Kick-off: carving cell

We are starting on a six-axis robot arm with a powered rotary table, for workshops that carve statues and ornaments in wood. They can't find enough carvers. We expect to sell 40 cells a year.

The work arrives glued to a hardwood block 160 mm square and 108 mm high. A piece up to 450 mm tall and 200 mm across must be carved all round in one clamping with a 12 mm ball cutter, to within 1 mm of its data before sanding.

The arm must also serve larger work standing beside the cell. Its wrist should reach 2.3 m from its vertical axis, over a swing of at least 300°. It carries 50 kg at the tool flange throughout, with the load's centre up to 150 mm beyond the flange. Customers' tools fit ISO 9409-1-100-6-M8.

The sites are small:
- Parked, the cell may cover 2.5 by 1.8 m.
- No single lift may exceed 800 kg.
- Floors are C25/30 concrete, 200 mm thick, and may be drilled.
- The supply is 400 V three-phase, 15 kW for everything.
- Expect fine wood dust, 5 to 40 °C and two shifts a day.
- After a move, arm and table must stand in the same relation as before.

ISO 10218-1 applies. Every axis must hold when power fails, and a runaway about the vertical axis must be caught mechanically.

The mechanical cell, without its control cabinet, should cost us no more than €40,000.

We have turning, milling, sheet-metal work, welding, printing and painting in house or nearby. Foundries, forges, plastics moulders, gear cutters, heat treaters, board assemblers and the usual catalogue suppliers deliver to us.

# The design

**What the reach and the load ask for**

The lower arm is 850 mm long. The wrist centre lies 1,100 mm ahead of the elbow and 200 mm above it, which is 1,118 mm in a straight line. With the elbow as straight as the linkage allows, these give 1.95 m from the shoulder. With the shoulder on the vertical axis, that falls short of 2.3 m. I could lengthen the links, but that loads the shoulder drives. Instead the shoulder stands 635 mm ahead of the axis, and the reach becomes 0.635 + 1.95 = 2.58 m. The price is a long, heavy turret and more pull on the floor.

At the wrist, the load's centre is 180 + 150 = 330 mm from the J5 axis: 50 × 9.81 × 0.33 = 162 N m. The tilting housing adds about 10. J4 and J5 are therefore rated at 200 N m.

**Keeping the third drive off the elbow**

The forearm's drive could sit at the elbow. Its motor and reducer weigh 15.8 + 30 kg, and with the lower arm level they would add 45.8 × 9.81 × 0.85 = 382 N m to J2. I put it at the shoulder, opposite the J2 drive. It turns a 350 mm crank, and a link carries the motion to an equal lever on the elbow housing.

The parallelogram must not fold flat. J3's peak of 4,600 N m puts 13 kN in the link when it is square to the crank, but 4,600 / (0.35 × sin 24°) = 32 kN at 24°. The controller keeps 24° to 153° between crank and lower arm, and polyurethane buffers stand just beyond.

Lever and housing share a splined shaft of 42CrMo4. Its 60 mm necks see 16 × 4,600,000 / (π × 60³) = 108 MPa at that peak.

**Shoulder and slewing drives**

J2 and J3 use the same 5 kW motor and the same 171:1 cycloidal reducer, which saves buying two types. Each gives 15.9 N m × 171 × 0.85 = 2,300 N m. Larger motors would help J2, but the installed motors and spindle already add up to 20.2 kW on a 15 kW supply.

J1 has a 3 kW motor, a 24:96 spur pair and a hollow 43:1 reducer: 172:1 and 1,300 N m. The reducer's main bearings carry the arm, and its hollow middle takes the leads.

**Three motors at the elbow**

Motors in the wrist would be simple, but each is 100 mm square and would crowd the cutter. They sit behind the forearm instead, close to the elbow axis, and drive through nested shafts.

The J5 and J6 motors lie side by side. Geared directly, the J4 motor would be only 67 mm above the forearm axis and would run into them. A 38-tooth idler lifts it to 143 mm and leaves 19 mm between the frames.

The innermost shaft is 15.9 mm thick and turns at up to 2,250 rpm. Held only at its ends, about 0.86 m apart, it would whirl near 2,600 rpm. Two bronze bushes in the tube around it cut the span to 420 mm.

The spur gears are case-hardened 16MnCr5. In the elbow housing they run in splashed oil, and the other gear rooms are greased. Mitre gears and the J6 belt are bought.

**Iron below, aluminium above**

At 40 a year, die-casting tools would never pay. Weldments would need jigs and much machining for these hollow shapes. Sand castings need only patterns and cores, and that serves the cost aim. They ask for 1.2° of draft, 3 to 5 mm of stock on machined faces and walls of even thickness.

The base is cast iron. Turret, lower arm, crank, link and lever are ductile iron, for stiffness and shock. Beyond the elbow, weight costs shoulder torque, so the elbow housing, forearm, wrist body and tilting housing are A356, heat-treated to T6. Shafts, round covers and bearing carriers are turned, and sheet covers are laser-cut.

**An arm and a table that move house together**

Two separate machines bolted to the floor would have to be measured again after every move. Both stand on one 19 mm steel plate with welded ribs, and dowels locate each of them on it. The pedestal's two are reamed through its foot and the plate together, with its countersunk screws tight, so that screws and dowels agree. They have pull-out threads, and are drawn before the pedestal is lifted. The table's axis is 1,528 mm from J1.

The pedestal is a welded square tube. A 1.5 kW motor hangs inside it under a 151:1 reducer, and a four-jaw chuck with aluminium soft jaws grips the wooden block. A 2.2 kW air-cooled spindle lies across the tool flange, which keeps the tool short.

Fourteen hollow feet level the plate, and an M10 anchor passes through each. I estimate up to 10 kN of lift at a rear foot at peak drive torque, and specify anchors for 15 kN.

**Leads through a turning neck**

Seven leads cross J1. They are clamped in the base and high in the turret, with about 0.75 m free between. Twist is 170° / 0.75 m = 227° per metre, against 360° for the robot cable specified. The wrist leads climb inside the hollow lower arm. The spindle's lead runs outside the forearm, with two coiled lengths for the wrist's turning.

**Catching a runaway**

Every axis motor has a spring-applied brake. About J1, a lug on the turret meets a 44.45 mm square pin of mild steel in the base. The pin yields at about 5.2 kN m, and over 40° (0.70 rad) it absorbs 3.6 kJ. I estimate 2.9 kJ for a crash at full speed with the drive still pushing. Two screws release the bent pin from outside.

**Building and servicing it**

The base, J1 reducer and turret go on first. Lower arm, crank and link are lowered between the turret's cheeks, and the shoulder reducers slide in from both sides. The elbow housing follows. Forearm, J4 reducer and long shafts are built up on a bench and slid in as a unit, then the wrist is added. The leads are laid next, and the table is built last.

A hand hole in the base reaches the limit switches and the bight of the leads. The encoder backup cell comes out on its own hatch. Each axis is zeroed with 6 mm gauge holes.

**Against the memo**

- 50 kg throughout: not shown yet. J2 must hold 2,360 N m at full reach. Friction helps it at rest, so its motor gives at most 2,360 / 171 = 13.8 N m of its continuous 15.9. Raising the load there takes 13.8 / 0.85 = 16.2 N m, a little over that rating, but only while it rises, and far below the drive's 6,100 N m peak. The estimate is also within 4% of the reducer's 2,450 N m, so the masses, the motor's heat over a cycle and J3's load must be worked out before release. The wrist axes are within rating.
- Reach 2.3 m: met, 2.58 m.
- Swing 300°: met, 340°, with the arm raised where it passes over the table.
- Work 450 by 200 mm, all round: met. With a level cutter at the foot of the piece, the wrist is 701 mm from the shoulder, and 28° remain between crank and arm.
- Within 1 mm: to be tested. I estimate 0.08 mm of play at the cutter from the spur stages. With 50 kg at full reach the turret may tilt 0.4 mrad, about 1 mm at the flange; carving loads it far less. Lost motion in reducers, mitre gears and belt, and the arm's own bending, must still be added.
- 2.5 by 1.8 m: met, 2.24 by 1.55 m over pedestal foot and lashing eyes.
- Lifts under 800 kg: met by estimate. The arm is about 550 kg and the plate 545, and they are lifted apart.
- Floor: to be tested, with the 14 anchors in place.
- 15 kW: to be tested. It relies on the axes not all working at full power together. The control must cap their joint draw; that cap isn't specified yet.
- Tool flange: met. The screws, the 63 mm recess and the dowel fit, and the rim is 125 mm across, as in the standard. A rim of 116 mm would hold the same screws, but would be 9 mm too small for a tool that centres on it. The cable clip beside the rim sits 1 mm below it.
- 160 mm block: met. The soft jaws are drawn 2 × 80 = 160 mm apart.
- Same relation after a move: not shown for the whole cell. The base returns to its dowels, and so does a pedestal that has been unbolted. With its countersunk screws alone, the table's place would have to be measured again. A 12 mm m6 dowel has at most 0.018 − 0.007 = 0.011 mm of play in an H7 hole, so foot and plate together leave 0.022 mm at each dowel. The base's play, which grows over 1,528 mm, and the bending of the plate as its feet are set still need a sum and a levelling limit.
- Holding without power: to be tested. Every axis has a brake, whose holding torque must be proved under full load. J2's must exceed 13.8 N m at the motor, and has no stated torque.
- Runaway: to be tested.
- ISO 10218-1: to be tested, together with the control cabinet.
- Dust, temperature and two shifts: to be tested. Gear rooms and bearings are sealed. The J5 and J6 gears leave the oil when the forearm points more than 50° down, so long work there should be avoided. If the buyer, who is still to be asked, can't accept that, these gears need an oil feed. Gear and bearing life has yet to be calculated.
- €40,000: not costed. Quotes are still to be gathered. Shared drive sizes, sand castings and catalogue gears serve it.

The turret's hub is thick and has no room for a riser. The first castings need an ultrasonic check there, and in the lower arm's hub. The foundry must first plan chills for both.

design.py (build123d, millimetres) builds the pieces and their assembly, and ends with product, the parts list, where each made piece names the folder of its shop programs. Its other words: bodies: what moves as one, the first standing still; joins: how the copies of a body hold; joints: a tree, each at 0 in the pose drawn; flexible: thin and springy; loops: pins that close a linkage; couples: gears, screws, belts and cables; cables: drawn only; order: each copy with the way it comes from, and how far; show: about six seconds of the product at work; prop: only held or worked on; yearly: how many are made in a year; spec: the ratings, loads, sizes and flows of such a product; drives: what moves each axis; tools: tool points with their payload. Part 1 of 6:

FILE: design.py
"""Six-axis carving robot with a parallel link, on one floor plate with its rotary table."""
import functools
import math
from typing import NamedTuple

from build123d import *


FRONT, REAR = Vector(1, 0, 0), Vector(-1, 0, 0)
FAR, NEAR = Vector(0, 1, 0), Vector(0, -1, 0)
UP, DOWN = Vector(0, 0, 1), Vector(0, 0, -1)
SIDES = (NEAR, FAR)

# ---------------------------------------------------------------- fits and standards
PLAY, WIDE_PLAY = 0.04, 0.1  # off the spigot of a pilot, and off that of a reducer or a wide cover
TIGHT = 0.02  # on a shaft under a pressed hub or ring
SEAT = 0.01  # off a bearing's housing, N7, and on a small ball bearing's journal, k5
SLIP = 0.02  # of a bearing ring that must slide: on its housing, G7, or off its axle, f6; and on the width of a dowel's slot
LEAD_IN = 0.5
EDGE_BREAK, PLATE_CORNER = 0.5, 3  # on the edges and corners of cut plate that a hand meets
STOCK, RIDGE = 3, 5  # on the machined faces of castings, and where the parting crosses them
CAST_BREAK = 1  # what facing leaves of a chamfer that is cast on a rim
DRAFT = 1.2
SLOPE = math.tan(math.radians(DRAFT))
PRINT = 40  # length of a core print
DRILL_POINT, TWIST_POINT = 140, 118  # of carbide drills, and of the twist drills that follow a jig
# The spur stages leave 0.08 mm of play at the cutter. A gear shop grinds their hardened flanks; that stock is left off
BACKLASH = 0.1  # of a mesh, on its pitch circle: half comes off each mate
PITCH = {3: 0.5, 4: 0.7, 5: 0.8, 6: 1, 8: 1.25, 10: 1.5, 12: 1.75, 16: 2, 20: 2.5, 24: 3}  # ISO 261
CLEARANCE = {3: 3.4, 4: 4.5, 5: 5.5, 6: 6.6, 8: 9, 10: 11, 12: 13.5, 16: 17.5, 20: 22}  # ISO 273
COUNTERBORE = {4: 8, 5: 10, 6: 11, 8: 15, 10: 18, 12: 20, 16: 26, 20: 33}  # DIN 974
CAP_HEAD = {3: (5.5, 2.5), 4: (7, 3), 5: (8.5, 4), 6: (10, 5), 8: (13, 6), 10: (16, 8), 12: (18, 10), 16: (24, 14), 20: (30, 17)}  # ISO 4762: head, socket
KEYSEAT = {4: 2.5, 6: 3.5, 8: 4, 16: 6}  # DIN 6885: depth in the shaft, by the key's width
KEY_HEIGHT = {4: 4, 6: 6, 8: 7, 16: 10}
KEY_ROOM = 0.3
BEARINGS = {"6801": (12, 21, 5), "6001": (12, 28, 8), "6204": (20, 47, 14), "6006": (30, 55, 13), "6812": (60, 78, 10), "6016": (80, 125, 22),
            "32008": (40, 68, 19), "32914": (70, 100, 20)}  # bore, outside, width
GAUGE_PIN = 6  # each axis is zeroed by a pin, or a gauge with two, in a pair of reamed holes on the two sides of its joint
NIPPLE_SHANK = 5.5
SLOT_TRAVEL = 2  # of a dowel along its slot


class Drilling(NamedTuple):
    """Like holes. way points out of the metal; metal may stand by over above the spots."""
    spots: list
    way: Vector
    d: float
    depth: float
    thread: float = 0
    full: float = 0  # depth that is tapped or reamed
    ream: float = 0
    counterbore: float = 0
    sunk: float = 0
    over: float = 0
    fine: float = 0  # the pitch, if it isn't coarse
    point: float = DRILL_POINT
    countersink: float = 0


class Pocket(NamedTuple):
    """A milled bore, slot or facing. Its length lies along the first axis of across(way); cored is the width that is open already."""
    at: Vector
    way: Vector
    length: float
    width: float
    corner: float
    depth: float
    cored: float = 0
    fit: bool = False
    island: float = 0
    free: bool = False  # nothing stands round it, so a face mill takes it
    lead_in: bool = True  # of a fit
    disc: float = 0  # it lies under metal, so a disc cutter of this diameter takes it from the side


class Turned(NamedTuple):
    """Outside and inside as (diameter, z) with z rising; grooves as (diameter, from, to), necks as (diameter, from, to, radius)."""
    outside: list
    inside: list = []
    grooves: list = []
    necks: list = []


class Gear(NamedTuple):
    teeth: int
    start: float
    end: float
    module: float = 2

    @property
    def radius(self):
        return self.module * self.teeth / 2

    @property
    def tip(self):
        return self.module * (self.teeth + 2)

    @property
    def hub_bore(self):
        """Of a hub that takes these teeth as a spline."""
        return self.module * (self.teeth - 2) + 0.5


class Motor(NamedTuple):
    """An AC servo with its flange on z = 0 and its shaft along +z."""
    square: float
    pilot: float
    circle: float
    shaft: float
    key: float
    end_thread: float
    stator: float
    brake: float
    encoder: float

    @property
    def recess(self):
        return self.pilot + 4


class Reducer(NamedTuple):
    """A reducer with its output face on z = 0 and its input toward +z. Bolt rings: circle, thread, count."""
    output: float
    nose: float
    body: float
    flange: float
    flange_from: float
    flange_to: float
    length: float
    case_ring: tuple
    output_ring: tuple
    input: float
    bore: float
    key: float


def across(way):
    """The two axes that lie square to a main direction."""
    return (FAR, UP) if abs(way.X) > 0.9 else (FRONT, UP) if abs(way.Y) > 0.9 else (FRONT, FAR)


def polar(radius, angle, way=UP):
    u, v = across(way)
    return (u * math.cos(math.radians(angle)) + v * math.sin(math.radians(angle))) * radius


def ring(centre, way, circle, count, start=0):
    return [Vector(centre) + polar(circle / 2, start + 360 * k / count, way) for k in range(count)]


def corners(centre, way, length, width):
    u, v = across(way)
    return [Vector(centre) + u * (i * length / 2) + v * (j * width / 2) for i, j in ((1, 1), (-1, 1), (-1, -1), (1, -1))]


def tapped(spots, way, thread, depth, through=False, over=0, fine=0):
    pitch = fine or PITCH[thread]
    full = depth + 2 * pitch * through
    return Drilling([Vector(s) for s in spots], way, round(thread - pitch + 0.01, 1), full + 2 * pitch, thread, full, over=over, fine=fine)


def clearance(spots, way, thread, depth, sunk=0, over=0):
    return Drilling([Vector(s) for s in spots], way, CLEARANCE[thread], depth + 1, counterbore=COUNTERBORE[thread] if sunk else 0, sunk=sunk, over=over)


def reamed(spots, way, d, depth):
    return Drilling([Vector(s) for s in spots], way, d - (0.2 if d <= 13 else 0.5), depth + 1, full=depth, ream=d)


def countersunk(hole):
    return hole._replace(countersink=(hole.thread or hole.ream) + 2 * EDGE_BREAK)


def dowel_slot(at, way, d, depth):
    """It points along x to the pilot or round dowel hole that centres the piece: the dowel in it only clocks it."""
    return Pocket(Vector(at), way, d + SLOT_TRAVEL, d + SLIP, (d + SLIP) / 2, depth, fit=True)


def gauge_hole(at, way, depth=8):
    return reamed([at], way, GAUGE_PIN, depth)._replace(depth=depth, over=2, point=TWIST_POINT)


def port(spots, way, depth, thread=10, over=1):
    """For a screw plug M10 x 1, or a grease nipple M6."""
    return tapped(spots, way, thread, thread, over=over, fine=int(PITCH[thread] > 1))._replace(depth=depth)


def bore(at, way, d, depth, cored=0, fit=True):
    return Pocket(Vector(at), way, d, d, d / 2, depth, cored, fit)


def facing(at, way, d, cored=0, stock=STOCK + 2, free=True):
    return Pocket(Vector(at) + way * stock, way, d, d, d / 2, stock, cored, free=free)


def flat(at, way, length, width, stock=STOCK + 2, free=True):
    return Pocket(Vector(at) + way * stock, way, length, width, 11, stock, free=free)


def keyseat(d, z, width, length):
    """A DIN 6885 A seat on the +x side of a shaft along z."""
    return Pocket(Vector(d / 2, 0, z), FRONT, width, length, width / 2, KEYSEAT[width])


def bolt_ring(centre, way, bolts, start=0):
    return ring(centre, way, bolts[0], bolts[2], start), way, bolts[1]


def motor_pilot(name, centre, way, motor, depth, cored=0):
    """The motor's spigot has the lead-in; its flange squeezes an O-ring in the recess."""
    return {f"{name} motor pilot": bore(centre, way, motor.pilot, depth, cored)._replace(lead_in=False),
            f"{name} motor seal recess": bore(centre, way, motor.recess, MOTOR_RECESS, motor.pilot, fit=False)}


def motor_holes(centre, way, motor, depth=10, through=False):
    return tapped(ring(centre, way, motor.circle, 4, 45), way, MOTOR_THREAD, depth, through)


def steps(start, *lands):
    """The (diameter, z) corners of a stepped shaft or bore, from lands as (diameter, where it ends)."""
    starts = [start, *(end for _, end in lands)]
    return [point for (d, end), begin in zip(lands, starts) for point in ((d, begin), (d, end))]


def seat(at, way, turn=0):
    """A place whose z points along way; turn is the angle of its x from the first axis of across(way) toward the second."""
    return Plane(Vector(at), polar(1, turn, way), way).location


def meshed(driver, turn, toward, follower):
    """The turn at which a gear meets its mate, whose own turn is given and from which it lies at the angle toward."""
    return toward + 180 + (180 + (toward - turn) * driver.teeth) / follower.teeth


# ---------------------------------------------------------------- axes
PLATE_TOP = 120
J1_X, TABLE_X = -600, 928
SHOULDER = Vector(635, 0, 512)  # from the foot of J1
LOWER_ARM, CRANK = 850, 350
FOREARM_RISE, FOREARM, FLANGE_DROP = 200, 1100, 180
LEAN = 39

ON_BASE = Pos(J1_X, 0, PLATE_TOP)
ON_SHOULDER = ON_BASE * Pos(SHOULDER)
ON_ARM = ON_SHOULDER * Rot(0, -LEAN, 0)
ON_ELBOW = Pos((ON_ARM * Pos(0, 0, LOWER_ARM)).position)
ON_FOREARM = ON_ELBOW * Pos(0, 0, FOREARM_RISE)
ON_WRIST = ON_FOREARM * Pos(FOREARM, 0, 0)
ON_FLANGE = ON_WRIST * Pos(0, 0, -FLANGE_DROP)

# ---------------------------------------------------------------- bought drives
J1_MOTOR = Motor(130, 110, 145, 24, 8, 8, 105, 40, 60)
J2_MOTOR = J3_MOTOR = J1_MOTOR._replace(stator=125)
J4_MOTOR = Motor(100, 95, 115, 19, 6, 6, 100, 30, 35)  # also turns the table
WRIST_MOTOR = J4_MOTOR._replace(stator=90)
MOTOR_FLANGE, MOTOR_THREAD, MOTOR_SPIGOT, MOTOR_COLLAR, MOTOR_SHAFT = 12, 8, 4, 5, 45
PLUG_D, PLUG_HEIGHT = 26, 22  # M23 hybrid socket with its keyed plug
J1_REDUCER = Reducer(256, 10, 284, 350, 35, 65, 100, (318, 16, 8), (230, 16, 12), 100, 68, 0)
SHOULDER_REDUCER = Reducer(204, 8, 232, 276, 65, 92, 100, (254, 10, 16), (170, 12, 10), 50, 24, 8)
SHOULDER_INPUT_DEPTH = 30  # bore and keyway for the motor are blind, and keep the grease out of the arm
J4_REDUCER = Reducer(156, 16, 164, 194, 25, 45, 80, (180, 6, 12), (108, 8, 12), 74, 55, 16)
WRIST_REDUCER = Reducer(92, 5, 113, 133, 24, 36, 55, (123, 5, 8), (78, 6, 6), 26, 12, 4)
TABLE_REDUCER = Reducer(130, 6, 160, 190, 22, 37, 60, (175, 6, 8), (100, 10, 6), 36, 19, 6)
O_RING, O_GROOVE, O_GROOVE_WIDTH = 2, 1.6, 2.65  # cord, and its groove to ISO 3601-2
MOTOR_O_RING, MOTOR_RECESS = 1.5, 1.2

# ---------------------------------------------------------------- floor plate
PLATE_LENGTH, PLATE_WIDTH, PLATE = 2200, 1400, 19.05
FOOT_X, FOOT_Y, END_FOOT_Y, FOOT_THREAD = 1045, 645, 235, 20
FEET = [(k * FOOT_X / 2, j * FOOT_Y) for k in range(-2, 3) for j in (-1, 1)] + [(i * FOOT_X, j * END_FOOT_Y) for i in (-1, 1) for j in (-1, 1)]
# With 50 kg at full reach a rear foot is lifted with 1.6 kN at rest, 4.3 kN in a start, and 10 kN at the drives' peak torques and the worst angle of J1.
# Each of the 14 hollow feet is therefore tied down through its bore by a bonded anchor M10 x 300, class 8.8, for a working pull of 15 kN or more: 130 deep
# in C25/30 concrete 200 thick, 200 from its edges, and tightened to 25 N m, which preloads it above that peak. The anchors are the site's and are left out
FOOT = Turned([(36, 0), (36, 10), (24, 24), (24, 40), (FOOT_THREAD, 40), (FOOT_THREAD, PLATE_TOP + 20)], steps(0, (CLEARANCE[10], PLATE_TOP + 20)))
NUT_FLATS, NUT_HEIGHT = 30, 18  # ISO 4032 M20
RIB_DEPTH, RIB_SHORT, RIB_NOTCH = 55, 10, 19.5
LONG_RIBS_Y, CROSS_RIBS_X = (-600, 600), (-990, -310, 310, 990)  # the second cross rib and its welds pass between the holes for the base and those for its block
# The plate's two eyes are for lashing and towing. It is lifted by forks under its ribs; the arm and the pedestal are lifted apart, by their own eyes.
EYE_BLOCK, EYE_BLOCK_LENGTH, PLATE_EYE_X = 38.1, 70, -80
EYE_BLOCK_CUTS = {"eye thread": tapped([(0, 0, EYE_BLOCK_LENGTH)], UP, 20, 34)}
EYES = {20: (40, 72, 40, 30), 8: (20, 36, 20, 13)}  # DIN 580: collar, ring outside and inside, shank
BLOCK_LENGTH, BLOCK_WIDTH, BLOCK_HEIGHT, BLOCK_PITCH, BLOCK_CORNER = 70, 36, 24, 40, 4
BLOCKS = [(319, -80, 0), (-319, -190, 0)]  # they locate the foot of the base
BLOCK_SCREWS = [Vector(0, j * BLOCK_PITCH / 2, 0) for j in (-1, 1)]
BLOCK_CUTS = {"screw holes": clearance([s + UP * BLOCK_HEIGHT for s in BLOCK_SCREWS], UP, 10, BLOCK_HEIGHT, sunk=6)}

# ---------------------------------------------------------------- base
BASE_FOOT, BASE_FOOT_CORNER, BASE_FOOT_HEIGHT = 600, 90, 25
DRUM_D, BASE_HEIGHT, BASE_WALL, RIM_TOP = 570, 278, 12, 274  # the rim is faced, and clears the turret by 7
J1_FACE = 280  # the reducer's output
DECK_TOP, DECK = J1_FACE - J1_REDUCER.flange_to, 24
BASE_RIB_ANGLE, BASE_RIB_WIDTH, BASE_RIB_REACH, BASE_RIB_PITCH = -11, 20, 298, 44
PAD_X, PAD_WIDTH, PAD_HEIGHT = -288, 190, 262
HARNESS_Z, HARNESS_HOLE, MAIN_LEAD, WRIST_LEAD = 115, 80, 12, 10
ON_HARNESS = ON_BASE * seat((PAD_X, 0, HARNESS_Z), FRONT, -90)  # its x points down
HARNESS = [(polar(r, a).X, polar(r, a).Y, d) for r, a, d in ((14, 60, MAIN_LEAD), (14, 180, MAIN_LEAD), (14, 120, WRIST_LEAD), (0, 0, WRIST_LEAD), (14, 0, WRIST_LEAD), (14, 300, WRIST_LEAD),
                                                             (14, 240, MAIN_LEAD))]  # each socket's lead in the bundle
BIGHT_Z, BIGHT_RADIUS = 25, 62  # the bundle hangs in a bight just clear of the plate, and turns up onto the axis of J1 there
SWITCH_LEADS = [(-24, 20 * j, 4) for j in (-1, 1)]
EARTH_Z, EARTH_STUD, LUG_SHEET, LUG_END = 185, Vector(-100, 25), 1, Vector(8.5, 0, 14)
BASE_BOLTS = corners((0, 0, 0), UP, 504, 420) + corners((0, 0, 0), UP, 420, 504)
BASE_DOWELS = corners((0, 0, 0), UP, 512, 512)[2:]  # the rear one locates the base, and the front one clocks it in a slot
J1_RANGE = 170
# The stops of J2 are pins of bright bar in polyurethane sleeves, set with retaining compound, and changed after a crash.
STOP_D, STOP_BORE = 31.75, 31.8
STOP_SLEEVE = (31, 44.45, 50.8)  # stretched onto its pin
# The J1 stop is a square pin of mild steel in a V-shaped niche in the far side of the drum: it is seen from outside, and two screws change it.
# The turret's lug meets it at 171.2 degrees. It bends over its slot at 5.2 kN m, 52 kN at the lug, and takes 3600 J until the niche's flank backs it.
# Arm, payload and rotor bring 1730 J at full reach and speed, and a drive that goes on pushing with its peak torque 1130 J more
J1_STOP, J1_STOP_DEPTH, J1_STOP_BEND = Vector(0, 236, 150), 105, 40
J1_STOP_BAR, J1_STOP_SLOT, J1_STOP_TOP = 44.45, 44.6, RIM_TOP - J1_STOP.Z
J1_STOP_SPIGOT, J1_STOP_SLEEVE = 28, (*STOP_SLEEVE[:2], 25.4)
J1_STOP_SCREWS, SLOT_FLOOR = [DOWN * 35, DOWN * 85], J1_STOP.Y - J1_STOP_BAR / 2
J1_STOP_CUTS = {
    "spigot": Pocket(UP * J1_STOP_TOP, UP, 74, 74, 37, J1_STOP_SPIGOT, fit=True, island=STOP_D),
    "screw holes": clearance([s + FAR * (J1_STOP_BAR / 2) for s in J1_STOP_SCREWS], FAR, 12, J1_STOP_BAR),
}
NICHE_BACK, NICHE_WALL, NICHE_FLARE = 208, 28, math.tan(math.radians(J1_STOP_BEND))  # it also drains the well round the reducer
J1_STOP_BOSS = 100  # the width of the pillar that holds the slot
DOG_RADIUS, DOG_Z = 197, 242
# Two inductive switches sense the turret's dog from 170.5 degrees on. Each is screwed up from below until it touches the dog, backed off three turns and locked
LIMIT_SWITCHES = [polar(DOG_RADIUS, j * (J1_RANGE + 4)) + UP * (DECK_TOP - 8) for j in (-1, 1)]
# A hand hole between the niche and the connector box reaches both switches, and the harness where it turns up into its sleeve
SERVICE_TURN, SERVICE_AT, SERVICE_PAD_WIDTH, SERVICE_PAD_HEIGHT = 45, Vector(0, 288, 105), 180, 180  # turned from the far side toward the rear
SERVICE_HOLE, BASE_COVER, BASE_COVER_PITCH = (140, 110, 25), (170, 140, 10), (150, 120)  # width, height, corner
TO_SERVICE = Rot(0, 0, SERVICE_TURN)
SERVICE_CUTS = {
    "cover pad": flat(SERVICE_AT + UP * 5, FAR, SERVICE_PAD_WIDTH + 10, BASE_COVER[1] + 26, stock=9, free=False),
    "hand hole": Pocket(SERVICE_AT, FAR, *SERVICE_HOLE, 34),
    "cover threads": tapped(corners(SERVICE_AT, FAR, *BASE_COVER_PITCH), FAR, 6, 12),
}
J1_GAUGE = polar(284, BASE_RIB_ANGLE) + polar(BASE_RIB_PITCH / 2, BASE_RIB_ANGLE + 90)
LIMIT_SWITCH, SWITCH_NUT = Turned(steps(-36, (10, -26), (12, 32))), (12, 17, 4)
BOX_Z, BOX_WIDTH, BOX_HEIGHT, BOX_DEPTH, BOX_WALL, BOX_CORNER = 160, 320, 220, 160, 7, 14
BOX_BOLT_PITCH = (140, 150)
HARNESS_GROMMET = Turned(steps(-BOX_WALL - 3, (HARNESS_HOLE + 8, -BOX_WALL), (HARNESS_HOLE, 21.5), (HARNESS_HOLE + 3, 24)))
BASE_CUTS = {
    "underside": flat((0, 0, 0), DOWN, BASE_FOOT + 10, BASE_FOOT + 10),
    "dowel hole": reamed(BASE_DOWELS[:1], DOWN, 16, 18),
    "dowel slot": dowel_slot(BASE_DOWELS[1], DOWN, 16, 18),
    "rim": facing((0, 0, RIM_TOP), UP, 2 * BASE_RIB_REACH, 520),
    "reducer seat": facing((0, 0, DECK_TOP), UP, J1_REDUCER.flange + 14, J1_REDUCER.body - 10, free=False),
    "reducer bore": bore((0, 0, DECK_TOP), UP, J1_REDUCER.body, DECK + 2, J1_REDUCER.body - 10),
    "reducer threads": tapped(*bolt_ring((0, 0, DECK_TOP), UP, J1_REDUCER.case_ring), DECK, through=True),
    "switch threads": tapped(LIMIT_SWITCHES, UP, 12, DECK - 8, through=True, over=1, fine=1),
    "stop pin slot": Pocket(Vector(0, DRUM_D / 2 + 2, J1_STOP.Z - J1_STOP_DEPTH / 2), FAR, J1_STOP_SLOT, J1_STOP_DEPTH + 22, 11, DRUM_D / 2 + 2 - SLOT_FLOOR),
    "stop pin threads": tapped([s + Vector(0, SLOT_FLOOR, J1_STOP.Z) for s in J1_STOP_SCREWS], FAR, 12, 24),
    "J1 gauge hole": gauge_hole(J1_GAUGE + UP * RIM_TOP, UP),
    "bolt holes": clearance([s + UP * BASE_FOOT_HEIGHT for s in BASE_BOLTS], UP, 20, BASE_FOOT_HEIGHT, sunk=9, over=4),
    "box pad": flat((PAD_X, 0, BOX_Z), REAR, PAD_WIDTH + 10, BOX_HEIGHT + 10, stock=9, free=False),
    "harness hole": bore((PAD_X, 0, HARNESS_Z), REAR, HARNESS_HOLE, 24, fit=False),
    "box threads": tapped(corners((PAD_X, 0, BOX_Z), REAR, *BOX_BOLT_PITCH), REAR, 8, 15),
    "earth thread": tapped([(PAD_X, 0, EARTH_Z)], REAR, 6, 11),
}
ON_BOX = ON_BASE * seat((PAD_X, 0, BOX_Z), REAR, 180)  # its y points up
ON_PANEL = ON_BOX * Pos(0, 0, BOX_DEPTH)
PANEL, PANEL_SCREWS = 3.04, corners((0, 0, 0), UP, BOX_WIDTH - 26, BOX_HEIGHT - 26)
BOX_CUTS = {
    "rim": flat((0, 0, BOX_DEPTH), UP, BOX_WIDTH + 10, BOX_HEIGHT + 10),
    "panel threads": tapped([s + UP * BOX_DEPTH for s in PANEL_SCREWS], UP, 6, 14),
    "back": flat((0, 0, 0), DOWN, BOX_WIDTH + 10, BOX_HEIGHT + 10),
    "harness hole": bore((0, HARNESS_Z - BOX_Z, 0), DOWN, HARNESS_HOLE, BOX_WALL + 1, fit=False),
    "screw holes": clearance(corners((0, 0, 0), UP, *BOX_BOLT_PITCH), DOWN, 8, BOX_WALL),
    "earth lug hole": Drilling([Vector(0, EARTH_Z - BOX_Z)], DOWN, 25, BOX_WALL + 1),
}
SOCKET_HOLE = 25.5  # for M23 hybrid bulkhead sockets with an M25 x 1.5 neck
SOCKETS = [(40 * k, HARNESS_Z - BOX_Z) for k in range(-3, 4)]
SOCKET = Turned(steps(-22, (25, 0), (32, 4), (23, 22)), steps(10, (19, 22)))
SOCKET_NUT_FLATS, SOCKET_NUT_HEIGHT = 30, 5
SIGNAL_SOCKET, SIGNAL_SOCKET_AT, SIGNAL_HOLE, SIGNAL_NUT = Turned(steps(-14, (16, 0), (20, 3), (12, 14)), steps(6, (9, 14))), Vector(100, 25), 16.3, (16, 19, 3)  # IEC 61076-2-101, M12
BOARD_AT, BOARD_LENGTH, BOARD_WIDTH, BOARD, BOARD_HOLE, STANDOFF = Vector(0, 45, 0), 80, 50, 1.6, 3.2, 10
BOARD_SCREWS = corners((0, 0, 0), UP, BOARD_LENGTH - 10, BOARD_WIDTH - 10)
HATCH_D, HATCH_HOLE, HATCH_RING = 126, 100, (114, 4, 4)  # the board comes out on it for a change of cell, and the panel stays shut
PANEL_CUTS = {"hatch threads": tapped(*bolt_ring(BOARD_AT + UP * PANEL, UP, HATCH_RING, 45), PANEL, through=True)}
ON_HATCH = ON_PANEL * Pos(BOARD_AT + UP * PANEL)
STANDOFF_D, BOARD_PLUG = 4.2, Vector(0, 16, BOARD + 7)
CELL_HOLDER, CELL_PEGS, CELL_PEG_D = Vector(-26, -10), [(2.75, 6), (49.23, -6)], 2.64  # Keystone 2460

# ---------------------------------------------------------------- J1 gearing
PINION_LENGTH = MOTOR_SHAFT - MOTOR_COLLAR + 1
J1_PINION_TEETH, J1_GEAR_TEETH = Gear(24, 15, PINION_LENGTH), Gear(96, 0, 23)
J1_MOTOR_ANGLE, TURRET_FLOOR_TOP, GEAR_ROOM_D, GEAR_ROOM_TOP = 30, 342, 204, 325
J1_MOTOR_AT = polar(J1_PINION_TEETH.radius + J1_GEAR_TEETH.radius, J1_MOTOR_ANGLE) + UP * TURRET_FLOOR_TOP
J1_INPUT_TOP, J1_GEAR_RING, PILOT = 299, (84, 6, 6), 3
J1_PINION = Turned(steps(0, (40, J1_PINION_TEETH.start), (J1_PINION_TEETH.tip, PINION_LENGTH)), steps(0, (J1_MOTOR.shaft, PINION_LENGTH)))
SLEEVE_SEAL = (56, 70, 8)  # DIN 3760
J1_GEAR = Turned(steps(0, (J1_GEAR_TEETH.tip, J1_GEAR_TEETH.end)), steps(0, (J1_REDUCER.input, PILOT), (SLEEVE_SEAL[1], PILOT + SLEEVE_SEAL[2]), (62, J1_GEAR_TEETH.end)))
J1_GEAR_CUTS = {"screw holes": clearance(*bolt_ring((0, 0, J1_GEAR_TEETH.end), UP, J1_GEAR_RING), J1_GEAR_TEETH.end, sunk=7)}
J1_BOLTS = bolt_ring((0, 0, 0), UP, J1_REDUCER.output_ring)[0][3:]  # three places are left for the pinion
SLEEVE_D, SLEEVE_BORE, SLEEVE_RING = SLEEVE_SEAL[0], 47.625, (66, 4, 4)
SLEEVE_ENDS = (-165, 5)
SLEEVE = Turned(steps(SLEEVE_ENDS[0], (SLEEVE_D - PLAY, 0), (75, SLEEVE_ENDS[1])), steps(SLEEVE_ENDS[0], (SLEEVE_BORE, SLEEVE_ENDS[1])))
SLEEVE_BUSH = Turned(steps(-17, (SLEEVE_BORE, 0), (55, 4)), [(43, -17), (43, -1), (45, 2), (51, 4)])  # one in each mouth keeps the leads off the steel
SLEEVE_CUTS = {"screw holes": clearance(*bolt_ring((0, 0, 5), UP, SLEEVE_RING, 45), 5)}
# A bracket on the sleeve's flange, centred by the upper bush, carries the harness clamp high in the turret; it leans toward the side where the leads come down
STAY_SHEET, STAY_WIDTH, STAY_HOLE, STAY_HEEL, STAY_BEND, STAY_LEAN = 4.76, 70, SLEEVE_BUSH.outside[-1][0] + 0.4, 43, 5, 18
STAY_ROOT, STAY_NECK, STAY_LENGTH = 15, 36, 195  # along the leg, from the end of the bend
LEG_WIDTH, TONGUE_WIDTH = 26, 20  # a driver passes the leg on each side, and the clip rests on the tongue's shoulders
# A hose clip draws a split rubber insert onto the leads and against the bracket's tongue
INSERT_D, INSERT_LENGTH, INSERT_SQUEEZE = 48, 16, 0.4
HARNESS_INSERT, CLAMPED_RADIUS = Turned(steps(-INSERT_LENGTH / 2, (INSERT_D, INSERT_LENGTH / 2))), INSERT_D / 2 - INSERT_SQUEEZE
BAND, BAND_WIDTH, WORM_HOUSING, WORM_HEAD = 0.7, 12, (20, 10, 14), (7, 8)  # DIN 3017; the head's flats and length
ARCH_RADIUS = 52  # of the bundle above the clamp
STAY_LEG = Pos(0, -STAY_HEEL, STAY_SHEET + STAY_BEND) * Rot(-STAY_LEAN, 0, 0) * Pos(0, -STAY_BEND, 0)  # on the leg's inner face, at the end of the bend
SHAFT_WASHERS = {8: (8.4, 30, 3), 6: (6.6, 22, 2)}  # bore, outside, thickness

# ---------------------------------------------------------------- turret
TURRET_WALL = 10
TURRET_HUB = [(0, J1_FACE - PILOT - RIDGE), (272, J1_FACE - PILOT - RIDGE), (290, 290), (0, 290)]
TURRET_DISC = [(0, 281), (590, 281), (604, 290), (604, 310), (596, 316), (450, 352), (0, 420)]  # diameter, z
TURRET_DISC_ROOM = [(0, 295), (540, 299), (552, 304), (552, 312), (540, 317), (446, 340), (0, 340)]
# Eight ribs, as high as the hub, tie it to the walls; each pocket between them is filleted and drained. With 50 kg at full reach
# the turret tilts 0.4 mrad, and the peak torques of J2 and J3 stress it with 100 MPa
STOP_LUG_WIDTH = 28  # the rib over the stop lug is as wide, and feeds it from the hub as it freezes
TURRET_RIBS = [(j * angle, width) for angle, width in ((40, 34), (125, 16), (160, 22)) for j in (-1, 1)] + [(90, 14), (-90, STOP_LUG_WIDTH)]
TURRET_RIB_TOP, TURRET_HUB_D, MOTOR_PAD = TURRET_FLOOR_TOP + STOCK, 284, J1_MOTOR.square + 12
POCKET_FLOOR, POCKET_D, FRONT_POCKET, POCKET_CORNER, POCKET_FILLET = 303, 532, (540, 354), 14, 8
DRAINS = [Vector(x, j * y) for x, y in ((215, 110), (420, 100)) for j in (-1, 1)] + [polar(225, a) for a in (-142, -107, -66, 66, 107, 142, 180)]
TURRET_BOX_FROM, TURRET_BOX_TO, TURRET_BOX_WIDTH, TURRET_BOX_TOP, TURRET_BOX_CORNERS = -175, 285, 456, 553, (50, 130)
TURRET_STEP, TURRET_STEP_WIDTH = [(-205, 325, 8), (70, 325, 8), (70, 428, 14), (-205, 428, 14)], 490  # x, z, corner radius
TURRET_STEP_ROOM = [(-195, 350, 4), (60, 350, 4), (60, 418, 4), (-195, 418, 4)]
TURRET_FRAME, TURRET_FRAME_WIDTH = [(110, 300, 8), (280, 284, 30), (660, 358, 8), (660, 648, 8), (290, 648, 220), (110, 545, 8)], 390
TURRET_ROOM = [(-135, 298, 12), (280, 298, 30), (480, 336, 12), (480, 636, 12), (292, 636, 200), (110, 530, 12), (-135, 530, 12)]
TURRET_MOUTH, TURRET_MOUTH_WIDTH = [(-340, 440, 10), (470, 440, 10), (470, 760, 10), (-340, 760, 10)], 316
TURRET_GAP = [(300, 306, 4), (530, 350, 6), (530, 290, 6), (980, 290, 10), (980, 760, 10), (300, 760, 10)]
CHEEK_D, CHEEK_INSIDE, SHOULDER_FACE = 312, 135, 120  # the reducers' outputs lie at SHOULDER_FACE to each side
CHEEK_SEAT, CHEEK_FACE = SHOULDER_FACE + SHOULDER_REDUCER.flange_from, SHOULDER_FACE + SHOULDER_REDUCER.flange_to - 1
REAR_EYE, FRONT_EYE = (-85, 184, 608), (838, 166, 598)
REAR_LUG, REAR_LUG_WIDTH = [(-145, 536, 4), (-25, 536, 4), (-55, 615, 22), (-115, 615, 22)], 420
FRONT_LUG, FRONT_LUG_WIDTH = [(740, 532, 4), (872, 542, 24), (872, 605, 10), (740, 605, 4)], 392
FRONT_RIB, FRONT_RIB_WIDTH = [(716, 398, 4), (798, 402, 14), (840, 556, 4), (716, 556, 4)], 350
STOP_BOSS, STOP_BOSS_D, STOP_BOSS_REACH = Vector(798, 0, 398), 52, 180  # the lower arm meets the bar in these bosses 2 degrees past its forward limit
J2_STOP_BAR = Turned(steps(-STOP_BOSS_REACH, (STOP_D, STOP_BOSS_REACH)))
REAR_STOP, REAR_STOP_BOSS_D = Vector(465, 0, 577), 64  # and this pin in the far cheek 2 degrees past its backward limit
J2_STOP_PIN = Turned(steps(44, (STOP_D, TURRET_FRAME_WIDTH / 2)))
STOP_LUG = [(y - J1_STOP.Y, z, 5) for y, z in ((23, 250), (-23, 250), (-23, 298), (60, 298))]  # opposite the stop, under a rib
DOG, DOG_WIDTH = [(DOG_RADIUS + x, z, 2) for x, z in ((-10, DOG_Z - RIDGE), (10, DOG_Z - RIDGE), (10, 294), (-10, 294))], 24
FLOOR_SLANT = math.degrees(math.atan2(TURRET_GAP[1][1] - TURRET_GAP[0][1], TURRET_GAP[1][0] - TURRET_GAP[0][0]))
FLOOR_BUFFER_WAY = polar(1, FLOOR_SLANT + 90, FAR)
FLOOR_BUFFER = Vector(TURRET_GAP[0][0], -85, TURRET_GAP[0][1]) + polar(208, FLOOR_SLANT, FAR) + FLOOR_BUFFER_WAY * 1.5  # the crank meets it at J3's upper limit, and it gives for 3 degrees
J2_GAUGE, J3_GAUGE_RADIUS, J3_GAUGE_ANGLE = Vector(13, 0, 180), 178, 40  # from the shoulder: the lower arm is zeroed upright, and the crank raised by this angle
ZERO_LUG, ZERO_LUG_WIDTH = [(610, 652, 4), (670, 652, 4), (665, 712, 8), (615, 712, 8)], 176  # on the far cheek
MOTOR_LEAD_HOLE, LEAD_HOLE_D = Vector(440, 0, 455), PLUG_D + 4
PINION_ROOM, PINION_ROOM_D, J1_GREASE_PORTS = MOTOR_SHAFT + 3, 60, [polar(72, a) + UP * (TURRET_FLOOR_TOP + STOCK) for a in (160, 310)]  # inlet and outlet
TURRET_CUTS = {
    "hub face": facing((0, 0, J1_FACE - PILOT), DOWN, 300, GEAR_ROOM_D - 10, stock=7, free=False),
    "J1 pilot": bore((0, 0, J1_FACE - PILOT), DOWN, J1_REDUCER.output, PILOT, GEAR_ROOM_D - 10),
    "dog face": flat((DOG_RADIUS, 0, DOG_Z), DOWN, 34, 38, stock=RIDGE + 1, free=False),
    "crank window": Pocket(Vector(336, -80, 286), DOWN, 72, 56, 11, 36),  # the crank's eye dips into it as its buffer gives, and chips fall through
    "J1 motor seat": flat(J1_MOTOR_AT, UP, MOTOR_PAD + 4, MOTOR_PAD + 4, free=False),
    "sleeve seat": facing((0, 0, TURRET_FLOOR_TOP), UP, 90, 46, free=False),
    "pinion room": bore(J1_MOTOR_AT, UP, PINION_ROOM_D, PINION_ROOM, fit=False),
    "pinion screw room": bore(J1_MOTOR_AT + DOWN * PINION_ROOM, UP, 36, 10.5, fit=False),
    **motor_pilot("J1", J1_MOTOR_AT, UP, J1_MOTOR, MOTOR_SPIGOT + 1, 58),
    "grease ports": port(J1_GREASE_PORTS, UP, 22),
    "sleeve bore": bore((0, 0, TURRET_FLOOR_TOP), UP, SLEEVE_D, 19, 46),
    "J1 motor threads": motor_holes(J1_MOTOR_AT, UP, J1_MOTOR),
    "sleeve threads": tapped(*bolt_ring((0, 0, TURRET_FLOOR_TOP), UP, SLEEVE_RING, 45), 9),
    **{f"J1 bolt seat {k}": facing(s + UP * TURRET_FLOOR_TOP, UP, 28, free=False) for k, s in enumerate(J1_BOLTS, 1)},
    "J1 bolt holes": clearance([s + UP * TURRET_FLOOR_TOP for s in J1_BOLTS], UP, 16, TURRET_FLOOR_TOP - J1_FACE),
    "drain holes": Drilling([s + UP * J1_FACE for s in DRAINS], DOWN, 20, 52),
    "rear stop bore": bore(REAR_STOP + FAR * (TURRET_FRAME_WIDTH / 2), FAR, STOP_BORE, TURRET_FRAME_WIDTH / 2 - CHEEK_INSIDE + 1),
    "buffer thread": tapped([FLOOR_BUFFER], FLOOR_BUFFER_WAY, 8, 18, through=True),
    "J1 gauge hole": gauge_hole(J1_GAUGE + UP * J1_FACE, DOWN, 24),
    "J2 gauge hole": gauge_hole(SHOULDER + J2_GAUGE + FAR * ZERO_LUG_WIDTH, FAR, ZERO_LUG_WIDTH - CHEEK_INSIDE + 1),
    "J3 gauge hole": gauge_hole(SHOULDER + polar(J3_GAUGE_RADIUS, 180 - J3_GAUGE_ANGLE, FAR) + NEAR * (TURRET_FRAME_WIDTH / 2), NEAR, TURRET_FRAME_WIDTH / 2 - CHEEK_INSIDE + 1),
    "rear eye threads": tapped([(REAR_EYE[0], j * REAR_EYE[1], REAR_EYE[2]) for j in (-1, 1)], UP, 20, 34),
    "front eye threads": tapped([(FRONT_EYE[0], j * FRONT_EYE[1], FRONT_EYE[2]) for j in (-1, 1)], UP, 20, 34),
}
for side, axis in zip(SIDES, ("J3", "J2")):
    TURRET_CUTS |= {
        f"{axis} side rear eye seat": facing((REAR_EYE[0], side.Y * REAR_EYE[1], REAR_EYE[2]), UP, 44, free=False),
        f"{axis} side front eye seat": facing((FRONT_EYE[0], side.Y * FRONT_EYE[1], FRONT_EYE[2]), UP, 44, free=False),
        f"{axis} cheek face": facing(SHOULDER + side * CHEEK_FACE, side, CHEEK_D + 8, 266, free=False),
        f"{axis} flange room": bore(SHOULDER + side * CHEEK_FACE, side, SHOULDER_REDUCER.flange + 2, CHEEK_FACE - CHEEK_SEAT, 222, fit=False),
        f"{axis} reducer bore": bore(SHOULDER + side * CHEEK_SEAT, side, SHOULDER_REDUCER.body, CHEEK_SEAT - CHEEK_INSIDE + 1, 222),
        f"{axis} reducer threads": tapped(*bolt_ring(SHOULDER + side * CHEEK_SEAT, side, SHOULDER_REDUCER.case_ring), 22),
        f"{axis} lead hole": bore(MOTOR_LEAD_HOLE + side * (TURRET_FRAME_WIDTH / 2 + 2), side, LEAD_HOLE_D, TURRET_WALL + 4, fit=False),
        f"{axis} side stop bore": bore(STOP_BOSS + side * STOP_BOSS_REACH, side, STOP_BORE, STOP_BOSS_REACH - CHEEK_INSIDE + 1),
    }
GROMMET = Turned(steps(-TURRET_WALL - 2, (LEAD_HOLE_D + 3, -TURRET_WALL), (LEAD_HOLE_D, 0), (LEAD_HOLE_D + 6, 3)))
SHOULDER_COVER_RIM, SHOULDER_COVER_TOP = 20, 27
SHOULDER_COVER = Turned([(298, 0), (298, 16), (290, SHOULDER_COVER_RIM), (214, SHOULDER_COVER_RIM), (200, SHOULDER_COVER_TOP)],
                        steps(0, (SHOULDER_REDUCER.body, 11), (J2_MOTOR.pilot, SHOULDER_COVER_TOP - MOTOR_RECESS), (J2_MOTOR.recess, SHOULDER_COVER_TOP)))
GREASE_PORTS = ring((0, 0, SHOULDER_COVER_TOP), UP, 170, 2, 90)  # fill and drain
SHOULDER_COVER_CUTS = {
    "bolt holes": clearance(*bolt_ring((0, 0, SHOULDER_COVER_RIM), UP, SHOULDER_REDUCER.case_ring), SHOULDER_COVER_RIM, sunk=6),
    "motor threads": motor_holes((0, 0, SHOULDER_COVER_TOP), UP, J2_MOTOR),
    "grease ports": tapped(GREASE_PORTS, UP, 10, 16, through=True, fine=1),
}

# ---------------------------------------------------------------- lower arm: z along it from J2, x forward
ARM_ROWS = [(50, -72, 100, -62, 96, 10), (190, -24, 120, -62, 92, 12), (245, -20, 114, -62, 86, 24), (545, -22, 114, -62, 86, 24),
            (590, -22, 120, -101, 101, 12), (690, -34, 116, -101, 101, 12), (862, -58, 58, -101, 101, 12)]  # z, x from and to, y from and to, chamfer
ARM_WALL, ARM_ROOM_END = 10, [(668, -30, 116, -101, 101, 12), (701, -32, 70, -101, 101, 12)]
ARM_HUB_NEAR, ARM_HUB_FAR = 66, SHOULDER_FACE + PILOT
ARM_HUB = [(0, -69), (226, -69), (236, -64), (240, 0), (236, 84), (246, 92), (290, 94), (298, 98), (296, 126), (0, 126)]  # diameter, y
ARM_HUB_ROOM = [(0, -110), (108, -110), (112, -40), (200, -40), (214, -30), (214, 80), (200, 92), (112, 92), (108, 166), (0, 166)]


def on_rear_wall(z, below, above):
    """A place between two rows of the arm, whose z points out of the wall."""
    slope = (above[1] - below[1]) / (above[0] - below[0])
    return Plane((below[1] + slope * (z - below[0]), 0, z), FAR, (-1, 0, slope)).location


ARM_WINDOWS, ARM_WINDOW_D = [on_rear_wall(152, *ARM_ROWS[:2]), on_rear_wall(624, *ARM_ROWS[4:6])], 58  # for the harness
ARM_GROMMET = Turned(steps(-ARM_WALL - 4, (ARM_WINDOW_D + 3, -ARM_WALL - 1.5), (ARM_WINDOW_D, 0), (ARM_WINDOW_D + 6, 3)))
LANES = [(k - 1.5) * (WRIST_LEAD + 2) for k in range(4)]  # four leads lie side by side
FORK_GAP = [(-110, 715, 10), (60, 715, 30), (170, 645, 10), (170, 950, 10), (-110, 950, 10)]
FORK_ANVIL, FORK_ANVIL_WIDTH = [(8, 704, 4), (22, 744, 6), (72, 720, 6), (84, 688, 4)], 56  # the elbow housing's buffer meets it at 21 degrees between crank and arm
FORK_INSIDE, FORK_OUTSIDE, FORK_EYE_D = 66, 104, 126
ELBOW_D, ELBOW_BEARING_D, ELBOW_BEARING_WIDTH = BEARINGS["32914"]
ELBOW_SEAL = (75, 90, 8)  # DIN 3760
CRANK_STUB_D, CRANK_BEARING_D, CRANK_BEARING_WIDTH = BEARINGS["6016"]
SHOULDER_DOWEL = polar(SHOULDER_REDUCER.output_ring[0] / 2 - 18, 0)
ARM_BUFFER, ARM_BUFFER_WAY = Vector(-34, -38, 212), polar(1, 180 + DRAFT)
ARM_BUFFER_PAD = [(k * (ARM_BUFFER.X + SLOPE * ARM_BUFFER.Y), ARM_BUFFER.Z + z, 4) for k, z in ((1, -26), (0, -26), (0, 26), (1, 26))]
ARM_CUTS = {
    "J2 face": facing(FAR * ARM_HUB_FAR, FAR, 304, 104),
    "J2 pilot": bore(FAR * ARM_HUB_FAR, FAR, SHOULDER_REDUCER.output, PILOT, 104),
    "J2 threads": tapped(*bolt_ring(FAR * SHOULDER_FACE, FAR, SHOULDER_REDUCER.output_ring), 28, through=True),
    "J2 dowel slot": dowel_slot(FAR * SHOULDER_FACE + SHOULDER_DOWEL, FAR, 10, 13),
    "hub face": facing(NEAR * ARM_HUB_NEAR, NEAR, 244, 104),
    # The outer ring slides in a plain bore, so the two reducers alone place crank and arm along the shoulder
    "crank bearing seat": bore(NEAR * ARM_HUB_NEAR, NEAR, CRANK_BEARING_D + 2 * SLIP, CRANK_BEARING_WIDTH + 6, 104),
    "J2 gauge hole": gauge_hole(J2_GAUGE + FAR * ARM_ROWS[1][4], FAR, ARM_WALL + 1),
    "grease ports": port([side * (FORK_OUTSIDE - ELBOW_BEARING_WIDTH - 4) + UP * (LOWER_ARM + FORK_EYE_D / 2 + 0.4) for side in SIDES], UP, 21, 6),
    "buffer thread": tapped([ARM_BUFFER], ARM_BUFFER_WAY, 8, 14, over=2),
}
for side, name in zip(SIDES, ("near", "far")):
    mouth = side * FORK_OUTSIDE + UP * LOWER_ARM
    ARM_CUTS |= {
        f"{name} fork face": facing(mouth, side, FORK_EYE_D + 6, 72),
        f"{name} elbow bearing seat": bore(mouth, side, ELBOW_BEARING_D - SEAT, ELBOW_BEARING_WIDTH, 72),
        f"{name} seal seat": bore(mouth - side * ELBOW_BEARING_WIDTH, side, ELBOW_SEAL[1], 19, 72),
    }
BUFFER = Turned([(8, -12), (8, 0), (40, 0), (40, 20), (32, 28)])

# ---------------------------------------------------------------- crank, link and lever
LINK_Y = -80
PIN_D, PIN_BEARING_D, PIN_BEARING_WIDTH = BEARINGS["32008"]
EYE_D, EYE_WIDTH, SHIM, LINK_FORK_WIDTH = 94, 44, 2, 84
PIN_SPACER_LENGTH = EYE_WIDTH - 2 * PIN_BEARING_WIDTH  # faced at fitting: it sets the preload and takes the screw's force
CRANK_PARTING, CRANK_WEB, CRANK_STUB_BORE = -85, 28, 48
CRANK_OUTLINE = [(-40, -92, 4), (-40, 62, 4), (-CRANK, 36, 4), (-CRANK, -36, 4)]
CRANK_HUB = [(112, -126), (220, -126), (224, CRANK_PARTING), (222, -76), (212, -71), (102, -71), (98, -67), (96, -63), (88, -63), (86, -41), (0, -41), (0, -92), (104, -92)]
CRANK_ANVIL, CRANK_ANVIL_D, CRANK_ANVIL_END = Vector(-219, 0, -12), 56, -28  # the lower arm's buffer meets it at 21 degrees between crank and arm
CRANK_BUFFER_ANGLE, CRANK_BUFFER_RADIUS = 128, 114  # the link meets this buffer at 155 degrees
CRANK_BUFFER_WAY = polar(1, CRANK_BUFFER_ANGLE, FAR)
CRANK_BUFFER = CRANK_BUFFER_WAY * CRANK_BUFFER_RADIUS + NEAR * 94
EYE_LAND = 60  # between the two bearings of an eye

def eye_cuts(centre, end):
    """Both faces and both seats of an eye that holds a pair of tapered roller bearings."""
    cuts = {}
    for way, name in zip(SIDES, ("near", "far")):
        cuts[f"{name} eye face"] = facing(Vector(centre) + way * (EYE_WIDTH / 2), way, EYE_D + 8, 50, free=False)
        cuts[f"{name} bearing seat"] = bore(Vector(centre) + way * (EYE_WIDTH / 2), way, PIN_BEARING_D - SEAT, PIN_BEARING_WIDTH, 50)
    cuts["land"] = bore(Vector(centre) + NEAR * (PIN_SPACER_LENGTH / 2), NEAR, EYE_LAND, PIN_SPACER_LENGTH + 1, 50, fit=False)
    cuts["grease port"] = port([Vector(centre) + end * (EYE_D / 2)], end, (EYE_D - EYE_LAND) / 2 + 1, 6)  # the old grease leaves by the sealing rings
    return cuts


CRANK_CUTS = {
    "J3 face": facing(NEAR * ARM_HUB_FAR, NEAR, 230, 104),
    "J3 pilot": bore(NEAR * ARM_HUB_FAR, NEAR, SHOULDER_REDUCER.output, PILOT, 104),
    "J3 threads": tapped(*bolt_ring(NEAR * SHOULDER_FACE, NEAR, SHOULDER_REDUCER.output_ring), 28),
    "J3 dowel slot": dowel_slot(NEAR * SHOULDER_FACE + SHOULDER_DOWEL, NEAR, 10, 13),
    "stub face": facing(NEAR * (ARM_HUB_NEAR - CRANK_BEARING_WIDTH), FAR, 96),
    "stub": Pocket(NEAR * (ARM_HUB_NEAR - CRANK_BEARING_WIDTH), FAR, 122, 122, 61, CRANK_BEARING_WIDTH, fit=True, island=CRANK_STUB_D + TIGHT),
    **eye_cuts((-CRANK, LINK_Y, 0), REAR),
    "buffer thread": tapped([CRANK_BUFFER], CRANK_BUFFER_WAY, 8, 14),
    "J3 gauge hole": gauge_hole((-J3_GAUGE_RADIUS, CRANK_PARTING - CRANK_WEB / 2, 0), NEAR, 12),
}
ON_LINK = ON_SHOULDER * Pos(-CRANK, LINK_Y, 0) * Rot(0, -LEAN, 0)
LINK_ROWS = [(0, -30, 30, -39, 39, 6), (170, -36, 24, -39, 39, 6), (245, -40, 20, -39, 39, 6), (335, -64, -2, -23, 23, 7), (400, -62, -2, -21, 21, 7),
             (745, -44, 16, -21, 21, 7), (LOWER_ARM - 30, -30, 30, -21, 21, 7)]
LINK_BOSS_D, LINK_SLOT, LINK_SLOT_TOP, FORK_BUSH_D = 76, 42, 215, 50
LINK_CUTS = {
    **eye_cuts(UP * LOWER_ARM, UP),
    "near fork face": facing(NEAR * (LINK_FORK_WIDTH / 2), NEAR, LINK_BOSS_D + 6),
    "far fork face": facing(FAR * (LINK_FORK_WIDTH / 2), FAR, LINK_BOSS_D + 6),
    "bush bore": bore(NEAR * (LINK_FORK_WIDTH / 2), NEAR, FORK_BUSH_D, LINK_FORK_WIDTH + STOCK + 1),
    **{f"fork gap, {name}": Pocket(Vector(x, -EYE_WIDTH / 2 - SHIM, -38), NEAR, 125, 240, 62.5, EYE_WIDTH + 2 * SHIM, disc=125) for name, x in (("front", 52), ("rear", -52))},
}
PIN = Turned([(56, -12), (64, -8), *steps(-8, (64, 0), (PIN_D + TIGHT, LINK_FORK_WIDTH - 1.5))[1:], (PIN_D - 2, LINK_FORK_WIDTH - 0.5)])
PIN_CUTS = {"end thread": tapped([UP * (LINK_FORK_WIDTH - 0.5)], UP, 12, 22)}
PIN_CAP_HEIGHT = 7
PIN_CAP = Turned(steps(0, (60, PIN_CAP_HEIGHT)), steps(0, (CLEARANCE[12], PIN_CAP_HEIGHT)))
SEAL_SHEET = 0.3
PIN_SHIM = (PIN_D + 0.1, 50, SHIM - SEAL_SHEET)  # DIN 988
PIN_SPACER = Turned(steps(0, (48, 2), (EYE_LAND - 0.6, PIN_SPACER_LENGTH - 2), (48, PIN_SPACER_LENGTH)), steps(0, (PIN_D + 0.1, PIN_SPACER_LENGTH)))  # its collar centres it for the pin
FORK_BUSH_LENGTH = (LINK_FORK_WIDTH - EYE_WIDTH) / 2 - SEAL_SHEET  # the fork passes the sealing rings with 0.7 to spare; two bushes then close the gaps from outside
FORK_BUSH = Turned(steps(0, (FORK_BUSH_D + TIGHT, FORK_BUSH_LENGTH)), steps(0, (PIN_D, FORK_BUSH_LENGTH)))
LEVER_OUTSIDE, LEVER_PARTING, LEVER_WEB = 142, -123, 30
LEVER_OUTLINE = [(10, -30, 8), (45, 60, 20), (10, 112, 30), (-285, 116, 40), (-CRANK, 10, 8), (-CRANK + 20, -30, 8), (-190, -18, 150)]
LEVER_CREST, LEVER_CREST_WIDTH = [(-140, 90, 4), (40, 70, 4), (62, 160, 16), (-105, 168, 30)], 16
LEVER_BOSS, LEVER_BOSS_D, LEVER_PIN_BOSS_D = Vector(-225, 0, 62), 44, 84
LUG_FACE = 62
LUG_SPLINE = Gear(43, -LUG_FACE, LUG_FACE, 1.5)  # involute, tight on its flanks
LEVER_SPLINE = LUG_SPLINE._replace(start=0.5 - LEVER_OUTSIDE, end=-119.5)  # the same teeth, in line: one broach, and the shaft fits at any tooth
NECK_RELIEF = (LUG_SPLINE.tip + 1, 2)  # takes a hub's teeth back from the radius of the shaft's neck
LEVER_PIN_AT = Vector(-CRANK, SHIM - LEVER_OUTSIDE, 0)
LEVER_PIN_RIM = [(LEVER_PIN_BOSS_D - 14, -6), (LEVER_PIN_BOSS_D + 1, 1.5), (LEVER_PIN_BOSS_D + 16, 1.5), (LEVER_PIN_BOSS_D + 16, -6)]  # the chamfer that is cast round the pin face
LEVER_CUTS = {
    "hub face": facing(NEAR * LEVER_OUTSIDE, NEAR, FORK_EYE_D + 6),
    "pin face": facing(LEVER_PIN_AT, NEAR, LEVER_PIN_BOSS_D + 8, stock=7, free=False),
    "shaft bore": bore(NEAR * LEVER_OUTSIDE, NEAR, LEVER_SPLINE.hub_bore, 42),
    "pin bore": bore(LEVER_PIN_AT, NEAR, PIN_D, 42),
    "inner hub face": facing(NEAR * (FORK_OUTSIDE + SHIM), FAR, FORK_EYE_D + 6),
    "neck relief": bore(NEAR * (FORK_OUTSIDE + SHIM), FAR, *NECK_RELIEF, 54, fit=False),
    "inner pin face": facing(NEAR * FORK_OUTSIDE + REAR * CRANK, FAR, LEVER_PIN_BOSS_D + 6),
}
SHAFT_SPLINE = LUG_SPLINE._replace(start=18 - LUG_FACE)
ELBOW_NECK, ELBOW_NECK_RADIUS, HOB_OVERRUN = 60, 4, 2.5  # the hob runs out in two such necks; J3's peak torque gives 108 MPa there
ELBOW_SHAFT = Turned([*steps(LEVER_SPLINE.start, (LEVER_SPLINE.tip, -FORK_OUTSIDE - SHIM)),  # z is the arm's y; the collar stops on the lug
                      *steps(-FORK_OUTSIDE - 1, (ELBOW_D + TIGHT, ELBOW_BEARING_WIDTH - FORK_OUTSIDE), (ELBOW_SEAL[0], -LUG_FACE), (LUG_SPLINE.tip, LUG_FACE), (ELBOW_NECK + TIGHT, FORK_OUTSIDE + SHIM - 0.5))],
                     necks=[(ELBOW_NECK, *span, ELBOW_NECK_RADIUS) for span in ((LEVER_SPLINE.end - HOB_OVERRUN, -FORK_OUTSIDE - SHIM), (-LUG_FACE, SHAFT_SPLINE.start + HOB_OVERRUN))])
ELBOW_CAP_RING, ELBOW_CAP_HEIGHT = (30, 8, 3), 12
ELBOW_SHAFT_CUTS = {
    "near threads": tapped(*bolt_ring(UP * ELBOW_SHAFT.outside[0][1], DOWN, ELBOW_CAP_RING, 60), 18),
    "far threads": tapped(*bolt_ring(UP * ELBOW_SHAFT.outside[-1][1], UP, ELBOW_CAP_RING, 60), 18),
}
ELBOW_CAP = Turned([(116, 0), (116, 7), (106, ELBOW_CAP_HEIGHT)])
ELBOW_CAP_CUTS = {"screw holes": clearance(*bolt_ring(UP * ELBOW_CAP_HEIGHT, UP, ELBOW_CAP_RING, 60), ELBOW_CAP_HEIGHT, sunk=7)}
ELBOW_SHIM = (ELBOW_D + 0.1, 80, SHIM - SEAL_SHEET)
ELBOW_SLEEVE = Turned(steps(LUG_FACE, (ELBOW_SEAL[0], FORK_OUTSIDE - ELBOW_BEARING_WIDTH), (ELBOW_D + TIGHT, FORK_OUTSIDE + 1)),  # its collar is faced at fitting, to set the preload
                      steps(LUG_FACE, (ELBOW_NECK, FORK_OUTSIDE + 1)))

# ---------------------------------------------------------------- elbow housing: x along the forearm from the elbow
# The gears in it dip into an oil bath and throw it to their mates: those of J4 at 7.4 m/s, those of J5 and J6 at 13.2.
J4_PINION_TEETH, J4_IDLER_TEETH, J4_GEAR_TEETH = Gear(24, 17, PINION_LENGTH), Gear(38, 212, 234), Gear(43, 212, 246)
J5_PINION_TEETH, J6_PINION_TEETH, WRIST_GEAR_TEETH = Gear(42, 28, PINION_LENGTH), Gear(42, 11, 24), Gear(56, 0, 12)
HOUSING_REAR, HOUSING_STEP, HOUSING_FRONT, HOUSING_WALL, MOTOR_WALL, TAIL_WALL = 90, 190, 385, 8, 14, 11
J4_FACE, J4_CASE_TURN = HOUSING_FRONT + J4_REDUCER.flange_to, 15
